We supply outlets and patch panels to installers of office cabling, and buy in the sockets that go into them. We want our own Cat 5e unshielded keystone jack, at one million a year.

1. It fits keystone openings of 14.7 x 19.3 mm in panels 1.5 to 1.6 mm thick. Its face is 14.5 x 16.0 mm, within 0.15 mm, and stands 9.5 mm ahead of the panel's rear face.
2. It reaches no more than 22 mm behind the panel's rear face, cable aside, and is no more than 18 mm wide.
3. It takes eight-contact plugs to IEC 60603-7: opening 11.9 x 6.8 mm, contacts 0.45 to 0.495 mm wide at 1.02 mm pitch, at least 0.98 N on each contact, 750 insertions. A latched plug withstands a 50 N pull.
4. At 100 MHz, near-end crosstalk loss is at least 43 dB and far-end loss at least 35.1 dB.
5. Installers wire it on the bench with their LSA punch-down tool, in strokes of up to 120 N. The cable has a 4.8 to 5.5 mm sheath and solid copper of 0.40 to 0.64 mm, with insulation up to 1.0 mm. The sheath must be held and the finished joints covered against dust.
6. Each contact carries 1.5 A.
7. A fitted jack is released from the front by hand, with under 30 N, and drawn out to the rear. No tools are needed and the neighbours stay in place.
8. It works indoors from -10 to 60 °C. Moulded plastics are rated UL 94 V-0.
9. Factory cost is at most USD 0.60, without packing.
10. The maker moulds and assembles small connectors. Its moulds take at most two moving side cores, and its line allows one soldering pass per jack.

The designer's answer:

**Eight wires in a 22 mm pocket**

Four loads matter: 50 N forward on the plug, a 120 N punch-down stroke, a thumb on the latch, and about 1 N on each contact. The space behind the panel is harder. The punch-down joints are slotted blades, and I need about 3 mm from one to the next. Eight in a single row take 7 x 3.0 + 2.4 = 23.4 mm, too long for the 22 mm depth and too wide for the 18 mm width. I use two rows of four, running front to rear, with the cable coming in between them. Each row is 9.35 + 2.4 = 11.75 mm long.

Each contact could be a single stamping from plug to wire. That needs many different shapes, and leaves little room to correct crosstalk. The plug itself couples contact 3 to 4 and 5 to 6, which belong to different pairs. So I put a 1.0 mm FR4 board between springs and blades. Copper combs on it, from 3 to 5 and from 4 to 6, feed back the opposite signal. I estimate 2 pF each, to be trimmed on the bench. The program leaves out the board's copper. The board also cuts the metal parts to three: one blade and two lengths of spring.

The board lies level, behind the plug and higher than it. The plug has its contacts on top and its tab below. The wire slots face down and the panel latch is on the roof. For wiring, the jack lies on its roof and the bench backs the stroke.

**A latch in one with the housing**

A separate steel latch spring would be tougher, but it is one more part to make and fit. The price decides for a latch moulded in one with the housing, and for ABS V0. Polycarbonate would bear more strain but costs more.

The panel lies between four stop pads behind and a fixed ramp and latch hook in front, in a gap of about 1.7 mm. The hook laps the panel by 0.6 mm. It must drop about 0.7 mm as the jack tips off its ramp. The latch is 12 mm wide and 1.02 mm thick, with 6.15 mm from root to hook. With a rigid root and a modulus of 2300 MPa, the force is 3 x 2300 x 1.06 x 0.7 / 6.15³ = 22 N. The root gives a little, so I expect about 15 N. At 1.5 mm thick the force would be 3.2 times as high, well over 30 N.

A heel under the hook meets the nose after 1.0 mm, which leaves 0.3 mm beyond release for scatter in moulding and panel.

The housing mould splits down the middle, so its halves form the latch, ramp, pads and side windows. One side core forms the socket and the other forms everything that opens to the rear. That uses up the allowance. The space behind the plug's tab catches must therefore open rearward too, and it does, below the tray.

Each of the two catches is about 1.1 x 1.2 mm in section and 2.4 mm deep, rooted on two sides. At 50 N the shear is 50 / (2 x 2.3 x 2.4) = 4.5 MPa. The same pull puts about 15 MPa on the flats of the stop pads.

**Springs that must not cross**

The springs are 0.45 mm square wire, the narrowest the standard allows, which leaves 0.57 mm between neighbours. They are age-hardened beryllium copper, plated with nickel and gold. Phosphor bronze would cost less, but it is less stiff and would press the worst plug's blades with only 0.86 N, 12% short of the 0.98 N asked. Each wire runs from its solder tail round a knee, forward up a back leg, round a loop of 1.4 mm radius, and back down as a beam sloping at 21 degrees. The plug lifts the beam. The free end hooks over a comb in the housing's back wall, where teeth keep it in its lane.

Solder tails in one row would leave 1.02 - 0.85 = 0.17 mm between holes, with no room for pads. I stagger them by 1.3 mm, which leaves 0.80 mm between neighbouring holes. That is why there are two lengths of spring.

A small holder under the board spaces the tails. It grips only 0.8 mm of each, so that knee, leg, loop and beam all bend. It is moulded in PBT with 30% glass, because it sits close to the soldering.

**Taking the punch**

The blades are tinned phosphor bronze strip, 0.4 mm thick, from a progressive die. Their slot is 0.32 mm wide, so even 0.40 mm copper is gripped. Each stands square to its wire.

The block that holds the wires is polycarbonate, as its towers take the tool's blows. Its slots narrow to 0.7 mm and pinch the insulation on both sides of the blade. Two toothed jaws, 3.8 mm apart, squeeze the sheath from the sides, so the cap carries little of that force.

A stroke ends on the slot's floor. The block's band meets the rims of the tray walls after about 0.2 mm at most, and they take it from there. What the blades feel goes into the board, which bears on ledges above it. If someone holds the jack by its nose alone, a stroke on a rear blade bends the tray with 120 x 13.35 = 1600 N·mm at the shoulder. Two ribs thicken the lower edges of the walls there.

The cap is ABS. Its two springy walls snap over catches on the block, and eight fingers keep the wires down. Block and cap both come from plain two-plate moulds: notches in the block's band let steel reach its hooks and catches, and the cap's catch slots run out through its floor. That saves side cores, and so money.

**Order of work**

1. Press the springs into the holder, put their tails through the board, and press in the blades.
2. Solder all sixteen tails in one pass. They come out on the same face, which carries no plastic. The spring loops ahead of the board reach within 0.1 mm of that face's level, so a shield must keep the solder off them.
3. Slide the board into the housing from the rear, guiding the springs into the comb, until its edge hooks catch.
4. Snap the block on from below.
5. Test continuity, insulation and crosstalk.
6. Stick a wiring label over the windows on each side and clip on the cap.

There are no screws and no catalogue parts; laminate, wire, strip and label film come in as stock.

**What holds and what does not**

- **Panel and face: met as drawn.** The face is 14.5 mm wide and, with the bevel along its top, 16.1 mm high in the middle, 15.97 mm at the sides. The limit is 16.15 mm, which leaves 0.05 mm for scatter, so the first mouldings must be measured. It stands 9.5 mm ahead of the panel's rear face, as asked. The nose has 0.2 mm to spare in the 14.7 mm opening, the latch presses on the upper edge of the 19.3 mm height, and the 1.7 mm gap takes a 1.6 mm panel.
- **Space: met.** The jack is 19.1 mm deep behind the panel, of 22 allowed, and 16.0 mm wide, of 18.
- **Plug fit: met.** The opening is 11.9 x 6.8 mm at its inner end and 0.15 mm larger at the mouth, for draft. The wire is 0.45 mm wide at 1.02 mm pitch, as asked; as that width is the lower limit, the wire must be ordered with an upward tolerance only.
- **Contact force: to be tested.** I estimate 1.48 N on a usual plug, but 1.02 N on one whose blades are both lowest and set furthest back. Phosphor bronze would give 0.86 N there; beryllium copper, with a modulus of about 130 GPa against 110, gives 0.86 x 130 / 110 = 1.02 N at the same deflection. That clears 0.98 N by only 4%, so the force must be measured on such a plug. The stress rises likewise, from 690 to 690 x 130 / 110 = 815 MPa at worst; the hardened wire yields above about 1000 MPa, which leaves some room for more preload.
- **750 insertions and 50 N pull: to be tested.** The pull stresses are low.
- **Crosstalk: to be tested.** I estimate 44.7 dB near-end with a usual plug, 43.0 dB with the worst, and 35.7 dB far-end, each to about 1 dB. There is no real margin, so the board's combs must be trimmed until even the worst plug passes 43 and 35.1 dB.
- **Wires: to be tested.** I expect 0.64 mm copper to leave a set of 0.05 mm in each prong, so such a slot should be rewired only with 0.51 mm or thicker. The buyer has yet to be asked whether that will do; if not, the prongs must be longer.
- **Sheath and dust: to be tested.** The jaws squeeze even a 4.8 mm sheath by 1.0 mm. The cap covers the joints, but it is open at the rear round the cable and at its two catch slots.
- **120 N stroke: to be tested.** On the bench the load is well backed. Held by the nose alone, I expect a small spot above yield where the tray wall meets the shoulder, so the ribs there must be made stronger and the stress worked out again.
- **1.5 A: to be tested.** A spring has about 18 mm of 0.20 mm² wire in circuit, or about 7 milliohm in beryllium copper, and loses 1.5² x 0.007 = 0.02 W. The board's tracks add to that.
- **Release: to be tested.** I expect 15 N at the hook, and the jack then leaves to the rear without moving its neighbours. Pressed right to its stop, as when the jack lies on its roof, the latch root reaches an estimated 2.7% strain, a little over ABS's yield, and the hook may stay slightly low. That is still open: the latch must become longer, or the housing polycarbonate.
- **Temperature and flame: to be tested for heat and cold.** All moulded parts are V-0 grades.
- **Cost: not costed.** The moulded-in latch, ABS, phosphor bronze blades, snap fits and simple moulds serve it; beryllium copper springs add to it. The jack must be priced at one million a year, against the USD 0.60 allowed, before moulds are ordered.
- **Maker's limits: met.** The housing needs two side cores, the other moulds none, and there is one soldering pass; two and one are allowed.

design.py (build123d, millimetres) builds the pieces and their assembly, and ends with product, the parts list, where each made piece names the folder of its shop programs. Its other words: bodies: what moves as one, the first standing still; joins: how the copies of a body hold; joints: a tree, each at 0 in the pose drawn; holds_by: the pair that keeps a setting, or hand, or load; flexible: thin and springy; stops: copies that meet at the end of a range; followers: pushed along until they touch; order: each copy with the way it comes from, and how far; show: about six seconds of the product at work; stands: false if it is held, hung or bolted down; mounted: what a wall, door or bench holds; comes_out: pulls right out; limbs: a latch, tab or flap that bends as part of its piece; yearly: how many are made in a year; spec: the ratings, loads, sizes and flows of such a product; tools: tool points with their payload.

FILE: design.py
"""Cat 5e unshielded keystone jack, 90 degree punch-down. The socket faces +x, the panel latch is on top."""
from math import cos, radians, sin, tan

from build123d import *


DRAFT = 0.5
SHUT_OFF = 3  # lean of the edges along which the halves of a mould shut on each other
LEAN = tan(radians(SHUT_OFF))
WALL = 1.0

# Housing: keystone nose, shoulders, panel latch and rear tray
FACE = 28.6
NOSE_W, NOSE_H, NOSE_Z = 14.5, 16.1, 1.3  # keystone face, 16 high after draft
NOSE_TOP = NOSE_Z + NOSE_H
BEVEL_L, BEVEL_H, BROW_Z, BROW_STEP = 2.0, 0.8, 14.3, 0.15
FLANGE_W, FLANGE_REAR, FLANGE_FRONT = 16.0, 16.0, 18.0
PAD_X, PAD_LOW, PAD_HIGH = 19.1, 3.1, 14.0
CATCH_X, RAMP_L = 20.75, 2.7  # keystone: a panel of 1.5 or 1.6, no thicker, lies between the stops and the backs of hook and ramp
SEAT_Z = NOSE_Z - 0.25  # underside of the shoulder, which runs on to the ramp and sits on the panel's lower edge
TRAY_W, TRAY_L, TRAY_Z, TRAY_TOP = 15.2, 14.6, 10.1, 19.8
LATCH_W, LATCH_KNEE, LATCH_TIP, LATCH_NOSE, HOOK_H = 12.0, 19.7, 22.0, 0.5, 1.2
LATCH_T = 1.02  # leaves the least wall that fills, 0.9, at its drafted edges
OPENING_H, LATCH_PRELOAD = 19.3, 0.05  # keystone catch opening: the latch presses on its upper edge, and the hook laps it by 0.6
CROWN_L, CROWN_H = 3.5, SEAT_Z + OPENING_H + LATCH_PRELOAD - TRAY_TOP  # the latch is crowned across where it meets that edge
LATCH_ROOM, STOP_W = 1.0, 5.0  # a heel under the hook meets the nose 0.3 after the hook is free of the panel
PIP_X = 13.9

# RJ45 socket to IEC 60603-7
SOCKET_W, SOCKET_H, SOCKET_Z, SOCKET_DEPTH = 11.9, 6.8, 5.1, 8.6
TAB_WIDE, TAB_NARROW, TAB_STEP, TAB_DEEP, TAB_CATCH = 6.3, 4.06, 1.5, 2.7, 2.4
PITCH = 1.02
PIN_Y = {n: (n - 4.5) * PITCH for n in range(1, 9)}
PLUG_STOP = FACE - SOCKET_DEPTH

# Inside of the housing
ROOM_W, LEDGE_W, CORE_W, ROOF, BACK_WALL = 12.6, 11.6, 11.2, 1.3, 1.2
CHAMBER_W, CHAMBER_Z, CHAMBER_TOP, CHAMBER_END, VAULT_W = 9.8, 11.7, 16.45, 27.0, 9.1
RIB_X, RIB_ANGLE = 9.9, 19  # ribs that carry the punch-down stroke from the tray's walls into the nose
COMB_Z, COMB_W, COMB_H = 7.15, 8 * PITCH, 0.6

# Circuit board
BOARD_T, BOARD_Z, BOARD_W, BOARD_REAR, BOARD_FRONT = 1.0, 14.4, 12.8, 1.5, 14.2
TONGUE_W, TONGUE_END = 10.4, 19.8
BARB_X, BARB_L, BARB_H = 4.7, 2.4, 0.65
SPRING_HOLE, BLADE_HOLE = 0.85, 0.85

# Spring contacts of square wire, and their holder
WIRE = 0.45  # IEC 60603-7: 0.45 to 0.495 wide
BEND_R, LOOP_R, LOOP_X, LOOP_Z = 1.0, 1.4, 24.2, 13.7
RISE, SLOPE, BEAM, TOE = 28, 21, 6.5, 1.1
TAIL_X = {"long": 15.7, "short": 17.0}
PRELOAD = {"long": 5.0, "short": 3.3}  # degrees against the comb, for the contact force of IEC 60603-7 on a latched plug with low blades
SPRING_OF = {n: "long" if n % 2 else "short" for n in PIN_Y}
TAIL_TOP = BOARD_Z + BOARD_T + 0.5
HOLDER_W, HOLDER_REAR, HOLDER_Z = 9.4, 14.5, 13.0
GRIP_L, GRIP = 0.8, 0.05  # the holder grips only the tails, so that knee, back leg, loop and beam all bend
GROOVE_W = 0.6  # in holder and comb; the springs lie free in it

# IDC blades for the LSA tool and solid wire of 0.40 to 0.64; they stand square to the wire
IDC_PITCH, IDC_Y = 3.0, 4.4
IDC_X = [pair + i * IDC_PITCH for pair in (2.65, 9.0) for i in range(2)]
BLADE_T, BLADE_W, BLADE_L = 0.4, 2.4, 9.4
FORK_GAP, FORK_ROOT, FORK_WAIST, FORK_W = 0.32, 4.2, 6.5, 1.5  # short prongs cut the insulation; they taper from root to waist, and bend evenly
MOUTH_W, MOUTH_L = 0.8, 0.9
TAIL_W, TAIL_L = 0.8, 1.7  # its corners are 0.04 tight in the plated hole, which holds the blade until it is soldered
BLADES = [Pos(x, side * IDC_Y) for side in (-1, 1) for x in reversed(IDC_X)]
BLADE_PINS = [2, 1, 6, 3, 7, 8, 5, 4]  # each row from the socket end

# IDC block
BLOCK_REAR, BLOCK_FRONT, BAND_Z = 0.2, 15.7, 8.3
NOTCH_FROM, NOTCH_STEP, NOTCH_TO = 5.9, 7.4, 9.5
TOWER_Z, TOWER_OUT = 2.3, 6.5
SNAP_X, SNAP_W, SNAP_Z, SNAP_OUT = (NOTCH_FROM + NOTCH_STEP) / 2, NOTCH_STEP - NOTCH_FROM, 5.3, 6.9
CREST_Z = SNAP_Z - 0.5
CATCH_W = SNAP_W - 2 * (BAND_Z - CREST_Z) * LEAN  # at its crest
BASE_W, BASE_FRONT, BASE_FLOOR = 12.1, 14.2, 9.5
CORE_D, SLOT_W, SLOT_FLOOR = 0.9, 0.7, 7.7  # the slot pinches a wire's insulation on both sides of the blade
CHANNEL_W, RECESS_W, RECESS_Y = 6.3, 1.65, 3.8  # toward the cable channel each slot widens for a finger of the cap
JAW_GAP, JAW_TEETH, TOOTH_L, TOOTH_H = 3.8, 2, 0.8, 0.5  # toothed jaws that grip a sheath of 4.8 to 5.5
POCKET_L, POCKET_W, FUNNEL_H = 2.2, BLADE_T + 0.2, 0.6  # room for the prongs to spread
SKIRT_X = BOARD_REAR - 0.15  # inner face of the rear wall
LOCK_Z, LOCK_H, LOCK_OUT = 11.5, 1.3, 6.7  # hooks to the tray
LOCK_FROM, LOCK_TO = NOTCH_STEP + (LOCK_Z - BAND_Z) * LEAN, NOTCH_TO - (LOCK_Z - TRAY_Z) * LEAN

# Wire cap and label
CAP_Z, CAP_FLOOR, CAP_RIM, CAP_FRONT = 0.8, 1.3, 8.2, 15.8
FINGER_W = 1.15
LABEL_L, LABEL_H, LABEL_R, LABEL_T, LABEL_X, LABEL_Z = 14.0, 8.2, 0.5, 0.1, 7.2, 14.6


def span(u0, u1, v0, v1, mode=Mode.ADD):
    """A rectangle by its limits."""
    with Locations(((u0 + u1) / 2, (v0 + v1) / 2)):
        Rectangle(abs(u1 - u0), abs(v1 - v0), mode=mode)


def drafted(sketch, amount, angle=DRAFT):
    """The sketch extruded, with its sides leaning in."""
    plane = sketch.workplanes[0]
    neutral = Plane(plane.origin, z_dir=plane.z_dir * amount)
    prisms = extrude(amount=amount, mode=Mode.PRIVATE).solids()
    return [p.draft(p.faces() - p.faces().filter_by(plane), neutral, angle) for p in prisms]


def tapered(width, neutral):
    """The sketch extruded along X, with its two ends leaning in by the shut-off angle."""
    prisms = extrude(amount=width, dir=(1, 0, 0), mode=Mode.PRIVATE).solids()
    return [p.draft(p.faces().filter_by(Axis.X), neutral, SHUT_OFF) for p in prisms]


def socket_room():
    """The plug's cavity and the stepped slot for its tab."""
    flare = SOCKET_DEPTH * tan(radians(DRAFT))
    with BuildPart() as room:
        with BuildSketch(Plane.YZ.offset(FACE)) as mouth:
            span(-SOCKET_W / 2 - flare, SOCKET_W / 2 + flare, SOCKET_Z - flare, SOCKET_Z + SOCKET_H + flare)
        add(drafted(mouth, -SOCKET_DEPTH))
        with BuildSketch(Plane.YZ.offset(FACE)):
            span(-TAB_WIDE / 2, TAB_WIDE / 2, SOCKET_Z - TAB_STEP, SOCKET_Z)
            span(-TAB_NARROW / 2, TAB_NARROW / 2, SOCKET_Z - TAB_DEEP, SOCKET_Z)
        extrude(amount=-TAB_CATCH)
    return room.part


def comb():
    """Each spring lies on a round bed between two teeth, whose bevelled tops lead it in; its hooked toe slides down the back."""
    bed, tooth = BEND_R - WIRE / 2, PITCH - GROOVE_W
    hook_centre = Pos(LOOP_X, LOOP_Z) * Rot(0, 0, SLOPE) * Pos(-BEAM, -LOOP_R - BEND_R)

    def outline(r):
        with Locations(hook_centre * Pos(-r, r)):
            RectangleRounded(7, 7, r, align=(Align.MIN, Align.MAX))

    with BuildPart() as comb:
        with BuildSketch(*[Plane.XZ.offset(i * PITCH - tooth / 2) for i in range(-4, 5)]):
            outline(bed + COMB_H)
        extrude(amount=tooth)
        chamfer(comb.faces().filter_by(Axis.Y).edges(), 0.16)
        with BuildSketch(Plane.XZ):
            outline(bed)
        extrude(amount=COMB_W / 2, both=True)
        with BuildSketch(Plane.XZ):
            span(FLANGE_REAR, PLUG_STOP, COMB_Z, CHAMBER_Z)
        extrude(amount=COMB_W, both=True, mode=Mode.INTERSECT)
    return comb.part


def tray_room():
    """All that opens to the rear."""
    comb_x, tab_z, tab_x, tab_y = PLUG_STOP - BACK_WALL, SOCKET_Z - TAB_DEEP, FACE - TAB_CATCH, TAB_WIDE / 2 + 0.1
    ledge = BOARD_Z + BOARD_T + 0.2
    with BuildPart() as room:
        for start, end, half, low, high in [
            (0, FLANGE_REAR, ROOM_W / 2, -1, BOARD_Z + BOARD_T / 2),  # tray, under the board
            (0, BOARD_REAR + 0.05, ROOM_W / 2, BOARD_Z, TRAY_TOP - ROOF),  # seat of the block's rear wall
            (0, TRAY_L - WALL, LEDGE_W / 2, BOARD_Z, TRAY_TOP - ROOF),  # over the board, between two ledges that take the punch-down force
            (0, FLANGE_REAR, LEDGE_W / 2, BOARD_Z, ledge),  # way for the board's tongue
            (0, BOARD_FRONT + 0.1, BOARD_W / 2 + 0.25, BOARD_Z - 0.27, ledge),  # grooves for the board
            (0, CHAMBER_END, VAULT_W / 2, BOARD_Z, CHAMBER_TOP),  # over the springs, between two ledges that back the tongue
            (FLANGE_REAR, comb_x, CORE_W / 2, tab_z, BOARD_Z),  # core behind the back wall
            (FLANGE_REAR, CHAMBER_END, CHAMBER_W / 2, CHAMBER_Z, BOARD_Z),  # chamber for the contact holder
            (FLANGE_REAR, CHAMBER_END, CORE_W / 2, CHAMBER_Z + ROOF, ledge - 0.15),  # cored out over the ledges that guide the plug
            (FLANGE_REAR, tab_x, tab_y, tab_z, COMB_Z + 0.1),  # room for the plug's nose and tab
        ]:
            with BuildSketch(Plane.YZ.offset(start)) as section:
                span(-half, half, low, high)
            add(drafted(section, end - start))
        fillet(room.faces().sort_by(Axis.Z)[-1].edges().group_by(Axis.X)[-2], 0.4)
        with BuildSketch(Plane.YZ.offset(FLANGE_REAR)) as cores:  # cores in the thick corners beside the tab
            for side in (-1, 1):
                span(side * (tab_y + WALL), side * CORE_W / 2, tab_z, SOCKET_Z - WALL)
        add(drafted(cores, tab_x - FLANGE_REAR))
        with BuildSketch(Plane.YZ.offset(comb_x)):
            span(-COMB_W / 2, COMB_W / 2, COMB_Z, BOARD_Z)
        extrude(amount=BACK_WALL)
        with BuildSketch(Plane.YZ.offset(comb_x)) as root:  # a rib along the lower edge of each wall, running out toward the rear
            span(COMB_W / 2 + 0.3, TRAY_W / 2, TRAY_Z + 0.05, CHAMBER_Z)
        rib = drafted(root, RIB_X - comb_x)[0].split(Plane((RIB_X, ROOM_W / 2, 0), z_dir=(tan(radians(RIB_ANGLE)), 1, 0)))
        add([rib, rib.mirror(Plane.XZ), comb()], mode=Mode.SUBTRACT)
    return room.part


def make_housing():
    under, joint = TRAY_TOP - LATCH_T, FLANGE_FRONT - 1
    with BuildPart() as housing:
        with BuildSketch(Plane.XZ) as tray:
            Polygon((0, TRAY_Z), (joint, TRAY_Z), (joint, NOSE_TOP), (TRAY_L, NOSE_TOP), (TRAY_L, TRAY_TOP), (0, TRAY_TOP), align=None)
            fillet(tray.vertices().group_by(Axis.Y)[1].sort_by(Axis.X)[0], 0.6)
        add(drafted(tray, TRAY_W / 2))
        fillet(housing.faces().sort_by(Axis.Y)[0].edges().sort_by(Axis.Z)[-1], 0.8)
        fillet(housing.faces().sort_by(Axis.Y)[0].edges().sort_by(Axis.X)[0], 0.2)
        with BuildSketch(Plane.XZ) as nose:
            Polygon((joint, NOSE_Z), (FACE, NOSE_Z), (FACE, NOSE_TOP - BEVEL_H), (FACE - BEVEL_L, NOSE_TOP), (joint, NOSE_TOP), align=None)
        body = drafted(nose, NOSE_W / 2)[0]
        add(body.fillet(0.45, body.faces().sort_by(Axis.Y)[0].edges().sort_by(Axis.X)[1:]))
        with BuildSketch(Plane.XZ) as brow:  # the face steps back above the socket
            span(FACE - BROW_STEP, FACE + 1, BROW_Z, NOSE_TOP)
        add(drafted(brow, NOSE_W, -DRAFT), mode=Mode.SUBTRACT)
        with BuildSketch(Plane.XZ) as shoulder:  # with its two panel stops
            Polygon((FLANGE_REAR, SEAT_Z), (PAD_X, SEAT_Z), (PAD_X, PAD_LOW), (FLANGE_FRONT, PAD_LOW), (FLANGE_FRONT, PAD_HIGH),
                    (PAD_X, PAD_HIGH), (PAD_X, NOSE_TOP), (FLANGE_REAR, NOSE_TOP), align=None)
            fillet(shoulder.vertices().group_by(Axis.X)[-1].sort_by(Axis.Y)[:-1], 0.4)
        add(drafted(shoulder, FLANGE_W / 2))
        fillet(housing.faces().sort_by(Axis.Y)[0].edges().sort_by(Axis.X)[1:], 0.25)
        with BuildSketch(Plane.XZ) as catches:  # latch, and fixed ramp with the seat behind it
            Polygon((TRAY_L - 1, under - 0.6), (TRAY_L, under - 0.6), (TRAY_L, under), (LATCH_KNEE, under), (LATCH_TIP, TRAY_TOP - LATCH_NOSE),
                    (LATCH_TIP, TRAY_TOP), (CATCH_X, TRAY_TOP + HOOK_H), (CATCH_X, TRAY_TOP), (TRAY_L - 1, TRAY_TOP), align=None)
            Polygon((FLANGE_FRONT, SEAT_Z), (CATCH_X, SEAT_Z), (CATCH_X, 0), (CATCH_X + 0.3, 0), (CATCH_X + RAMP_L, NOSE_Z),
                    (CATCH_X + RAMP_L, NOSE_Z + 0.5), (FLANGE_FRONT, NOSE_Z + 0.5), align=None)
            fillet(catches.vertices().sort_by_distance((TRAY_L, under))[0], 0.35)
        add(drafted(catches, LATCH_W / 2))
        with BuildSketch(Plane.XZ) as crown:  # it runs out toward the latch's root and edges
            Polygon((CATCH_X - CROWN_L, TRAY_TOP - 0.05), (CATCH_X, TRAY_TOP - 0.05), (CATCH_X + 0.1, TRAY_TOP + CROWN_H),
                    (CATCH_X - 0.4, TRAY_TOP + CROWN_H), align=None)
        extrude(amount=LATCH_W / 2, dir=(0, -LATCH_W / 2, -CROWN_H - 0.07))
        with BuildSketch(Plane.XZ) as heel:
            Polygon((LATCH_KNEE - 0.5, under), (CATCH_X, NOSE_TOP + LATCH_ROOM), (CATCH_X + 0.8, NOSE_TOP + LATCH_ROOM + 0.15),
                    (LATCH_TIP - 0.1, TRAY_TOP - 0.2), (LATCH_KNEE - 0.5, TRAY_TOP - 0.2), align=None)
        add(drafted(heel, STOP_W / 2))
        with BuildSketch(Plane.XZ.offset(TRAY_W / 2)):  # windows for the hooks of board and block
            span(BARB_X - 0.15, BARB_X + BARB_L + 0.4, BOARD_Z - 0.3, BOARD_Z + BOARD_T + 0.25)
            span(LOCK_FROM - 0.15, LOCK_TO + 0.15, LOCK_Z - 0.15, LOCK_Z + LOCK_H + 0.1)
        extrude(amount=(ROOM_W - TRAY_W) / 2 - 0.2, mode=Mode.SUBTRACT)
        mirror(about=Plane.XZ)
        with Locations((PIP_X, 0, TRAY_TOP)):  # small pip on the roof
            Cone(0.7, 0.3, 0.2)
        add([socket_room(), tray_room()], mode=Mode.SUBTRACT)
    return housing.part


def spring_legs(kind):
    """Straight lengths of a spring's tail and back leg."""
    run, tangent = LOOP_X - TAIL_X[kind], BEND_R * tan(radians(90 + RISE) / 2)
    corner_z = LOOP_Z + LOOP_R / cos(radians(RISE)) - run * tan(radians(RISE))
    return TAIL_TOP - corner_z - tangent, (run - LOOP_R * sin(radians(RISE))) / cos(radians(RISE)) - tangent


def make_spring(kind):  # its origin is the top of the solder tail
    tail_l, back_l = spring_legs(kind)
    with BuildPart() as spring:
        with BuildLine(Plane.XZ) as path:
            tail = Line((0, 0), (0, -tail_l))
            knee = JernArc(tail @ 1, tail % 1, BEND_R, 90 + RISE)
            back = PolarLine(knee @ 1, back_l, RISE)
            loop = JernArc(back @ 1, back % 1, LOOP_R, SLOPE - RISE - 180)
            beam = PolarLine(loop @ 1, BEAM, 180 + SLOPE)
            hook = JernArc(beam @ 1, beam % 1, BEND_R, 90)
            PolarLine(hook @ 1, TOE, 270 + SLOPE)
        with BuildSketch():
            Rectangle(WIRE, WIRE)
        sweep(path=path.line)
    return spring.part


def board_holes():
    """Pin number: (x, y), for the springs and for the blades."""
    return ({n: (TAIL_X[SPRING_OF[n]], y) for n, y in PIN_Y.items()},
            {n: (place.position.X, place.position.Y) for n, place in zip(BLADE_PINS, BLADES)})


def make_holder():  # it lies wholly under the board, clear of the solder wave
    tails = board_holes()[0].values()
    with BuildPart() as holder:
        with BuildSketch(Plane.XY.offset(HOLDER_Z)):
            span(HOLDER_REAR, TONGUE_END, -HOLDER_W / 2, HOLDER_W / 2)
            with Locations(*tails):
                Rectangle(WIRE - GRIP, WIRE - GRIP, mode=Mode.SUBTRACT)
        extrude(amount=BOARD_Z - HOLDER_Z)
        with BuildSketch(Plane.XY.offset(HOLDER_Z)):  # a groove keeps each back leg apart from its neighbours
            for x, y in tails:
                span(x - GROOVE_W / 2, TONGUE_END, y - GROOVE_W / 2, y + GROOVE_W / 2)
        extrude(amount=BOARD_Z - GRIP_L - HOLDER_Z, mode=Mode.SUBTRACT)
    return holder.part


def make_board():
    edge = BOARD_W / 2
    springs, blades = board_holes()
    with BuildPart() as board:
        with BuildSketch() as outline:
            Polygon((BOARD_REAR, 0), (TONGUE_END, 0), (TONGUE_END, TONGUE_W / 2), (BOARD_FRONT, TONGUE_W / 2), (BOARD_FRONT, edge),
                    (BARB_X + BARB_L, edge), (BARB_X + 0.4, edge + BARB_H), (BARB_X, edge + BARB_H), (BARB_X, edge), (BOARD_REAR, edge), align=None)
            fillet(outline.vertices().sort_by_distance((BOARD_FRONT, TONGUE_W / 2))[0], 0.6)
            with Locations((BARB_X - 0.55, edge)):  # router relief behind the hook
                Circle(0.55, mode=Mode.SUBTRACT)
            mirror(about=Plane.XZ)
            with Locations(*springs.values()):
                Circle(SPRING_HOLE / 2, mode=Mode.SUBTRACT)
            with Locations(*blades.values()):
                Circle(BLADE_HOLE / 2, mode=Mode.SUBTRACT)
        extrude(amount=BOARD_T)
    return board.part


def blade_outline():
    """Corners (x, y, radius) of the flat blade: the shoulders on y = 0, the fork toward -y."""
    half = [(FORK_GAP / 2, MOUTH_L - BLADE_L, 0), (MOUTH_W / 2, -BLADE_L, 0.15), (FORK_W / 2, -BLADE_L, 0.15), (FORK_W / 2, -FORK_WAIST, 0),
            (BLADE_W / 2, -FORK_ROOT, 0), (BLADE_W / 2, 0, 0.2), (TAIL_W / 2, 0, 0), (TAIL_W / 2, TAIL_L - 0.5, 0), (TAIL_W / 4, TAIL_L, 0.15)]
    return half + [(-x, y, radius) for x, y, radius in reversed(half)]


def make_blade():
    with BuildPart() as blade:
        with BuildSketch() as flat:
            Polygon(*[(x, y) for x, y, _ in blade_outline()], align=None)
            for x, y, radius in blade_outline():
                if radius:
                    fillet(flat.vertices().sort_by_distance((x, y))[0], radius)
            with Locations((0, -BLADE_L)):
                SlotOverall(2 * (BLADE_L - FORK_ROOT), FORK_GAP, rotation=90, mode=Mode.SUBTRACT)
        extrude(amount=BLADE_T / 2, both=True)
    return blade.part

def make_block():
    base = BASE_W / 2
    with BuildPart() as block:
        with BuildSketch(Plane.XY.offset(BAND_Z)) as row:  # a row of towers; three lands guide the cap clear of the cut wire ends
            span(BLOCK_REAR, BASE_FRONT, CHANNEL_W / 2, base)
            for start, end in (BLOCK_REAR, BLOCK_REAR + WALL), (NOTCH_FROM, NOTCH_STEP), (BASE_FRONT - WALL, BASE_FRONT):
                span(start, end, base, TOWER_OUT)
        add(drafted(row, TOWER_Z - BAND_Z))
        with BuildSketch(Plane.XY.offset(BAND_Z)) as jaw:  # the steep faces of its teeth bite when the cable is pulled
            tip, root, teeth = JAW_GAP / 2, JAW_GAP / 2 + TOOTH_H, [BLOCK_REAR + i * TOOTH_L for i in range(JAW_TEETH)]
            edge = [point for x in teeth for point in ((x, root), (x + TOOTH_L - 0.3, tip), (x + TOOTH_L - 0.1, tip))]
            Polygon(*edge, (teeth[-1] + TOOTH_L, CHANNEL_W / 2 + 0.2), (BLOCK_REAR, CHANNEL_W / 2 + 0.2), align=None)
        mouth = Plane((0, CHANNEL_W / 2 - 0.2, TOWER_Z), z_dir=(0, 3, 2))  # lead-in for the cable
        add(drafted(jaw, TOWER_Z - BAND_Z)[0].split(mouth))
        with BuildSketch(Plane.XZ) as slots:  # wire slots with round lead-ins
            span(BLOCK_REAR - 1, BASE_FRONT + 1, TOWER_Z - 1, TOWER_Z)
            with Locations(*[(x, (TOWER_Z + SLOT_FLOOR) / 2) for x in IDC_X]):
                Trapezoid(SLOT_W + 0.1, SLOT_FLOOR - TOWER_Z, 90 - DRAFT)
            fillet(slots.vertices().group_by(Axis.Y)[1].sort_by(Axis.X)[1:-1], 0.5)
        extrude(amount=-TRAY_W, mode=Mode.SUBTRACT)
        with BuildSketch(Plane.XY.offset(SLOT_FLOOR)) as recesses:
            for x in IDC_X:
                span(x - RECESS_W / 2, x + RECESS_W / 2, CHANNEL_W / 2 - 0.1, RECESS_Y)
        add(drafted(recesses, -SLOT_FLOOR, -DRAFT), mode=Mode.SUBTRACT)
        with BuildSketch(Plane.XY.offset(BAND_Z)) as band:
            span(BLOCK_REAR, BLOCK_FRONT, 0, TRAY_W / 2)
            fillet(band.vertices().group_by(Axis.Y)[-1], 0.2)
            span(NOTCH_FROM, NOTCH_TO, base, TRAY_W, Mode.SUBTRACT)
        extrude(amount=TRAY_Z - BAND_Z)
        with BuildSketch(Plane.YZ.offset(LOCK_FROM)):  # hook to the tray
            Polygon((base - 0.3, LOCK_Z), (LOCK_OUT, LOCK_Z), (LOCK_OUT, LOCK_Z + 0.2), (base - 0.3, LOCK_Z + LOCK_H + 0.3), align=None)
        add(tapered(LOCK_TO - LOCK_FROM, Plane.XY.offset(LOCK_Z)))
        with BuildSketch(Plane.YZ.offset(NOTCH_FROM)):  # step in the notch, and catch for the cap: on with about 25 N, off with 40
            span(base, TOWER_OUT, BAND_Z, TRAY_Z)
            Polygon((TOWER_OUT - 0.2, TOWER_Z + 0.5), (SNAP_OUT, CREST_Z - 0.3), (SNAP_OUT, CREST_Z),
                    (TOWER_OUT - 0.2, SNAP_Z + 0.35), align=None)
        add(tapered(SNAP_W, Plane((0, 0, BAND_Z), z_dir=(0, 0, -1))))  # their sides lean
        mirror(about=Plane.XZ)
        with BuildSketch(Plane.XY.offset(TRAY_Z)) as foot:  # hollow base under the board
            span(BLOCK_REAR, RIB_X - 0.1, -base, base)
        add(drafted(foot, TRAY_TOP - ROOF - 0.25 - TRAY_Z))
        with BuildSketch(Plane.XZ):  # only its rear wall passes the board, and shuts the tray
            Polygon((SKIRT_X, BOARD_Z), (BLOCK_FRONT, BOARD_Z), (BLOCK_FRONT, TRAY_TOP), (SKIRT_X - 0.05, TRAY_TOP), align=None)
        extrude(amount=TRAY_W / 2, both=True, mode=Mode.SUBTRACT)
        with BuildSketch(Plane.XY.offset(BASE_FLOOR)) as hollow:
            span(SKIRT_X + 0.05, BASE_FRONT - WALL + 0.1, WALL + 0.1 - base, base - WALL - 0.1)
        add(drafted(hollow, BOARD_Z - BASE_FLOOR, -DRAFT), mode=Mode.SUBTRACT)
        for end in (0, BASE_FLOOR):  # blade pockets, narrowest at the floor of the wire slots
            with BuildSketch(Plane.XY.offset(SLOT_FLOOR)) as pockets:
                with Locations(*BLADES):
                    RectangleRounded(POCKET_L, POCKET_W, 0.1)
            add(drafted(pockets, end - SLOT_FLOOR, -DRAFT), mode=Mode.SUBTRACT)
        with BuildSketch(Plane.XY.offset(BASE_FLOOR - FUNNEL_H)) as funnels:  # they lead the blades in
            with Locations(*BLADES):
                Rectangle(POCKET_L - 0.3, POCKET_W)
        add(drafted(funnels, FUNNEL_H, -22), mode=Mode.SUBTRACT)
    return block.part


def cap_room():
    """The channel between the cap's two springy walls."""
    floor, half = CAP_Z + CAP_FLOOR, TRAY_W / 2 - WALL
    with BuildPart() as room:
        with BuildSketch(Plane.XY.offset(CAP_RIM)) as rim:
            span(BLOCK_REAR - 1, CAP_FRONT + 1, -half, half)
        add(drafted(rim, floor - CAP_RIM))
        fillet(room.faces().sort_by(Axis.Z)[0].edges().filter_by(Axis.X), 0.3)
        with BuildSketch(Plane.XY.offset(floor)) as mouths:  # both ends flare, and bevel the walls' inner edges toward the rim
            with Locations((BLOCK_REAR - half, 0), (CAP_FRONT + half, 0)):
                RegularPolygon(2 * half, 4)
        add(drafted(mouths, CAP_RIM - floor, -SHUT_OFF))
    return room.part


def slot_backs():
    """Inside the walls, the catch slots widen toward the floor by the shut-off angle."""
    with BuildPart() as backs:
        with BuildSketch(Plane.XY.offset(SNAP_Z)) as tops:
            for side in (-1, 1):
                span(NOTCH_FROM, NOTCH_STEP, side * TOWER_OUT, side * (TRAY_W / 2 - WALL))
        add(drafted(tops, -SNAP_Z, -SHUT_OFF))
    return backs.part


def make_cap():
    floor = CAP_Z + CAP_FLOOR
    with BuildPart() as cap:
        with BuildSketch(Plane.XY.offset(CAP_RIM)) as rim:
            span(BLOCK_REAR, CAP_FRONT, -TRAY_W / 2, TRAY_W / 2)
        add(drafted(rim, CAP_Z - CAP_RIM))
        fillet(cap.edges() - cap.faces().sort_by(Axis.Z)[-1].edges(), 0.35)
        add(cap_room(), mode=Mode.SUBTRACT)
        with BuildSketch(Plane.XY.offset(floor)) as shield:  # dust wall toward the socket, which stops the cap on the block
            span(CAP_FRONT - WALL - 0.2, CAP_FRONT - 0.1, WALL - TOWER_OUT, TOWER_OUT - WALL)
        add(drafted(shield, BAND_Z - floor))
        for side in (-1, 1):  # the catch slots run out through the floor
            with BuildSketch(Plane.XZ.offset(side * (TRAY_W / 2 - WALL - 0.1))):
                with Locations((SNAP_X, SNAP_Z / 2)):
                    Trapezoid(SNAP_W + 0.06, SNAP_Z, 90 - DRAFT)
            extrude(amount=side * 2 * WALL, mode=Mode.SUBTRACT)
        add(slot_backs(), mode=Mode.SUBTRACT)
        with BuildSketch(Plane.XY.offset(floor)) as fingers:  # a finger keeps each wire on the floor of its slot
            with Locations(*[(x, side * CHANNEL_W / 2) for x in IDC_X for side in (-1, 1)]):
                Rectangle(FINGER_W, FINGER_W)
        add(drafted(fingers, SLOT_FLOOR - CORE_D - floor))
    return cap.part


def make_label():
    with BuildPart() as label:
        with BuildSketch():
            RectangleRounded(LABEL_L, LABEL_H, LABEL_R)
        extrude(amount=LABEL_T)
    return label.part


if __name__ == "__main__":
    springs = {kind: make_spring(kind) for kind in TAIL_X}
    spring_places = {kind: [Pos(x, PIN_Y[n], TAIL_TOP) for n in PIN_Y if SPRING_OF[n] == kind] for kind, x in TAIL_X.items()}
    blade, label = make_blade(), make_label()
    assembly = Compound(children=[
        Location() * make_housing(),  # Housing-1
        Pos(0, 0, BOARD_Z) * make_board(),  # Circuit board-1
        Location() * make_holder(),  # Contact holder-1
        *[place * springs["long"] for place in spring_places["long"]],  # Long spring contact
        *[place * springs["short"] for place in spring_places["short"]],  # Short spring contact
        *[Pos(0, 0, BOARD_Z) * place * Rot(90, 0, 0) * blade for place in BLADES],  # IDC blade
        Location() * make_block(),  # IDC block-1
        Location() * make_cap(),  # Wire cap-1
        *[Pos(LABEL_X, side * TRAY_W / 2, LABEL_Z) * Rot(-side * 90, 0, 0) * label for side in (-1, 1)],  # Label
    ])

SPRINGS = [f"{'Long' if n % 2 else 'Short'} spring contact-{(n + 1) // 2}" for n in PIN_Y]
IDCS = [f"IDC blade-{i + 1}" for i in range(len(BLADES))]
LATCH_SWING = 9.5  # to the heel's stop; 6.7 degrees free the hook
CAP_WALLS = {"near wall": -1, "far wall": 1}

product = {
    "name": "Cat 5e unshielded keystone jack",
    "yearly": 1000000,
    "pieces": {
        "Housing": {"folder": "housing", "material": "ABS V0", "finish": "white plastic"},
        "Circuit board": {"folder": "board", "material": "FR4", "finish": "green plastic"},
        "Contact holder": {"folder": "holder", "material": "PBT-GF30 V0", "finish": "white plastic"},
        "Long spring contact": {"folder": "long_spring", "material": "beryllium copper", "finish": "gold", "flexible": True},
        "Short spring contact": {"folder": "short_spring", "material": "beryllium copper", "finish": "gold", "flexible": True},
        "IDC blade": {"folder": "blade", "material": "phosphor bronze", "finish": "tin"},
        "IDC block": {"folder": "block", "material": "PC V0", "finish": "white plastic"},
        "Wire cap": {"folder": "cap", "material": "ABS V0", "finish": "white plastic"},
        "Label": {"folder": "label", "material": "PET", "finish": "white plastic"},
    },
    "bodies": {"jack": ["Housing-1"], "cap": ["Wire cap-1"]},
    "joins": [
        *[[spring, "Contact holder-1", "press"] for spring in SPRINGS],
        *[[blade, "Circuit board-1", "press"] for blade in IDCS],
        *[[contact, "Circuit board-1", "solder"] for contact in SPRINGS + IDCS],
        ["Circuit board-1", "Housing-1", "snap"],
        ["IDC block-1", "Housing-1", "snap"],
        ["Label-1", "Housing-1", "glue"],
        ["Label-2", "Housing-1", "glue"],
    ],
    "joints": [{"name": "cap", "type": "slide", "on": "jack", "moves": "cap", "at": [SNAP_X, 0, BAND_Z], "axis": [0, 0, -1],
                "range": [0, 9], "comes_out": True, "holds_by": ["Wire cap-1", "IDC block-1"]}],
    "stops": [{"joint": "cap", "at": 0, "between": ["Wire cap-1", "IDC block-1"]},
              {"joint": "latch", "at": LATCH_SWING, "between": ["latch", "Housing-1"]}],
    "limbs": [
        {"name": "latch", "of": "Housing-1", "at": [TRAY_L, 0, TRAY_TOP - LATCH_T / 2], "axis": [0, 1, 0], "range": [0, LATCH_SWING],
         "box": [[TRAY_L + 0.1, -NOSE_W / 2, NOSE_TOP + LATCH_ROOM - 0.1], [FACE, NOSE_W / 2, TRAY_TOP + 2 * HOOK_H]]},
        *[{"name": name, "of": "Wire cap-1", "at": [SNAP_X, side * (TRAY_W - WALL) / 2, CAP_Z + CAP_FLOOR], "axis": [-side, 0, 0], "range": [0, 6],
           "box": [[0, side * TRAY_W / 2 - WALL - 0.1, CAP_Z + CAP_FLOOR], [FLANGE_REAR, side * TRAY_W / 2 + WALL + 0.1, BAND_Z]]}
          for name, side in CAP_WALLS.items()],
    ],
    "followers": [{"joint": name, "between": [name, "IDC block-1"], "toward": -1} for name in CAP_WALLS],
    "order": [
        {"group": "insert", "steps": [  # springs and blades are pressed in, then all sixteen tails are soldered in one wave
            {"put": ["Contact holder-1"]},
            {"put": SPRINGS, "from": [0, 0, -1], "travel": 6},
            {"put": ["Circuit board-1"], "from": [0, 0, 1], "travel": 4},
            {"put": IDCS, "from": [0, 0, -1], "travel": 4},
        ]},
        {"put": ["Housing-1"]},
        {"put": ["@insert"], "from": [-1, 0, 0], "travel": 30},
        {"put": ["IDC block-1"], "from": [0, 0, -1], "travel": 20},
        {"put": ["Label-1"], "from": [0, -1, 0], "travel": 3},
        {"put": ["Label-2"], "from": [0, 1, 0], "travel": 3},
        {"put": ["Wire cap-1"], "from": [0, 0, -1], "travel": 9},
    ],
    "show": [
        {"move": {"cap": 9}, "seconds": 2},
        {"move": {"cap": 0}, "seconds": 2},
        {"move": {"latch": LATCH_SWING}, "seconds": 1.5},
        {"move": {"latch": 0}, "seconds": 0.5},
    ],
    "stands": False,
    "mounted": ["Housing-1"],
    "spec": {
        "mates": [["Housing-1", "keystone jack"], ["Housing-1", "RJ45 jack"]],
        # The latch is pressed and the jack tipped off its fixed ramp before it is pulled
        "swap": {"pull": [-1, 0, 0], "grip": "Housing-1", "release": "latch", "tools": False},
        # A pull on the plug, and the punch-down tool: one short stroke, not a lasting load
        "loads": [{"on": "Housing-1", "newtons": 50, "way": [1, 0, 0], "at": [FACE - TAB_CATCH, TAB_NARROW / 2, SOCKET_Z - TAB_STEP]},
                  {"on": "IDC block-1", "newtons": 120, "way": [0, 0, 1], "at": [IDC_X[0], IDC_Y, SLOT_FLOOR]}],
        "grams": 5,
        "amps": {"Long spring contact-1": 1.5, "Short spring contact-1": 1.5, "IDC blade-1": 1.5},
    },
}
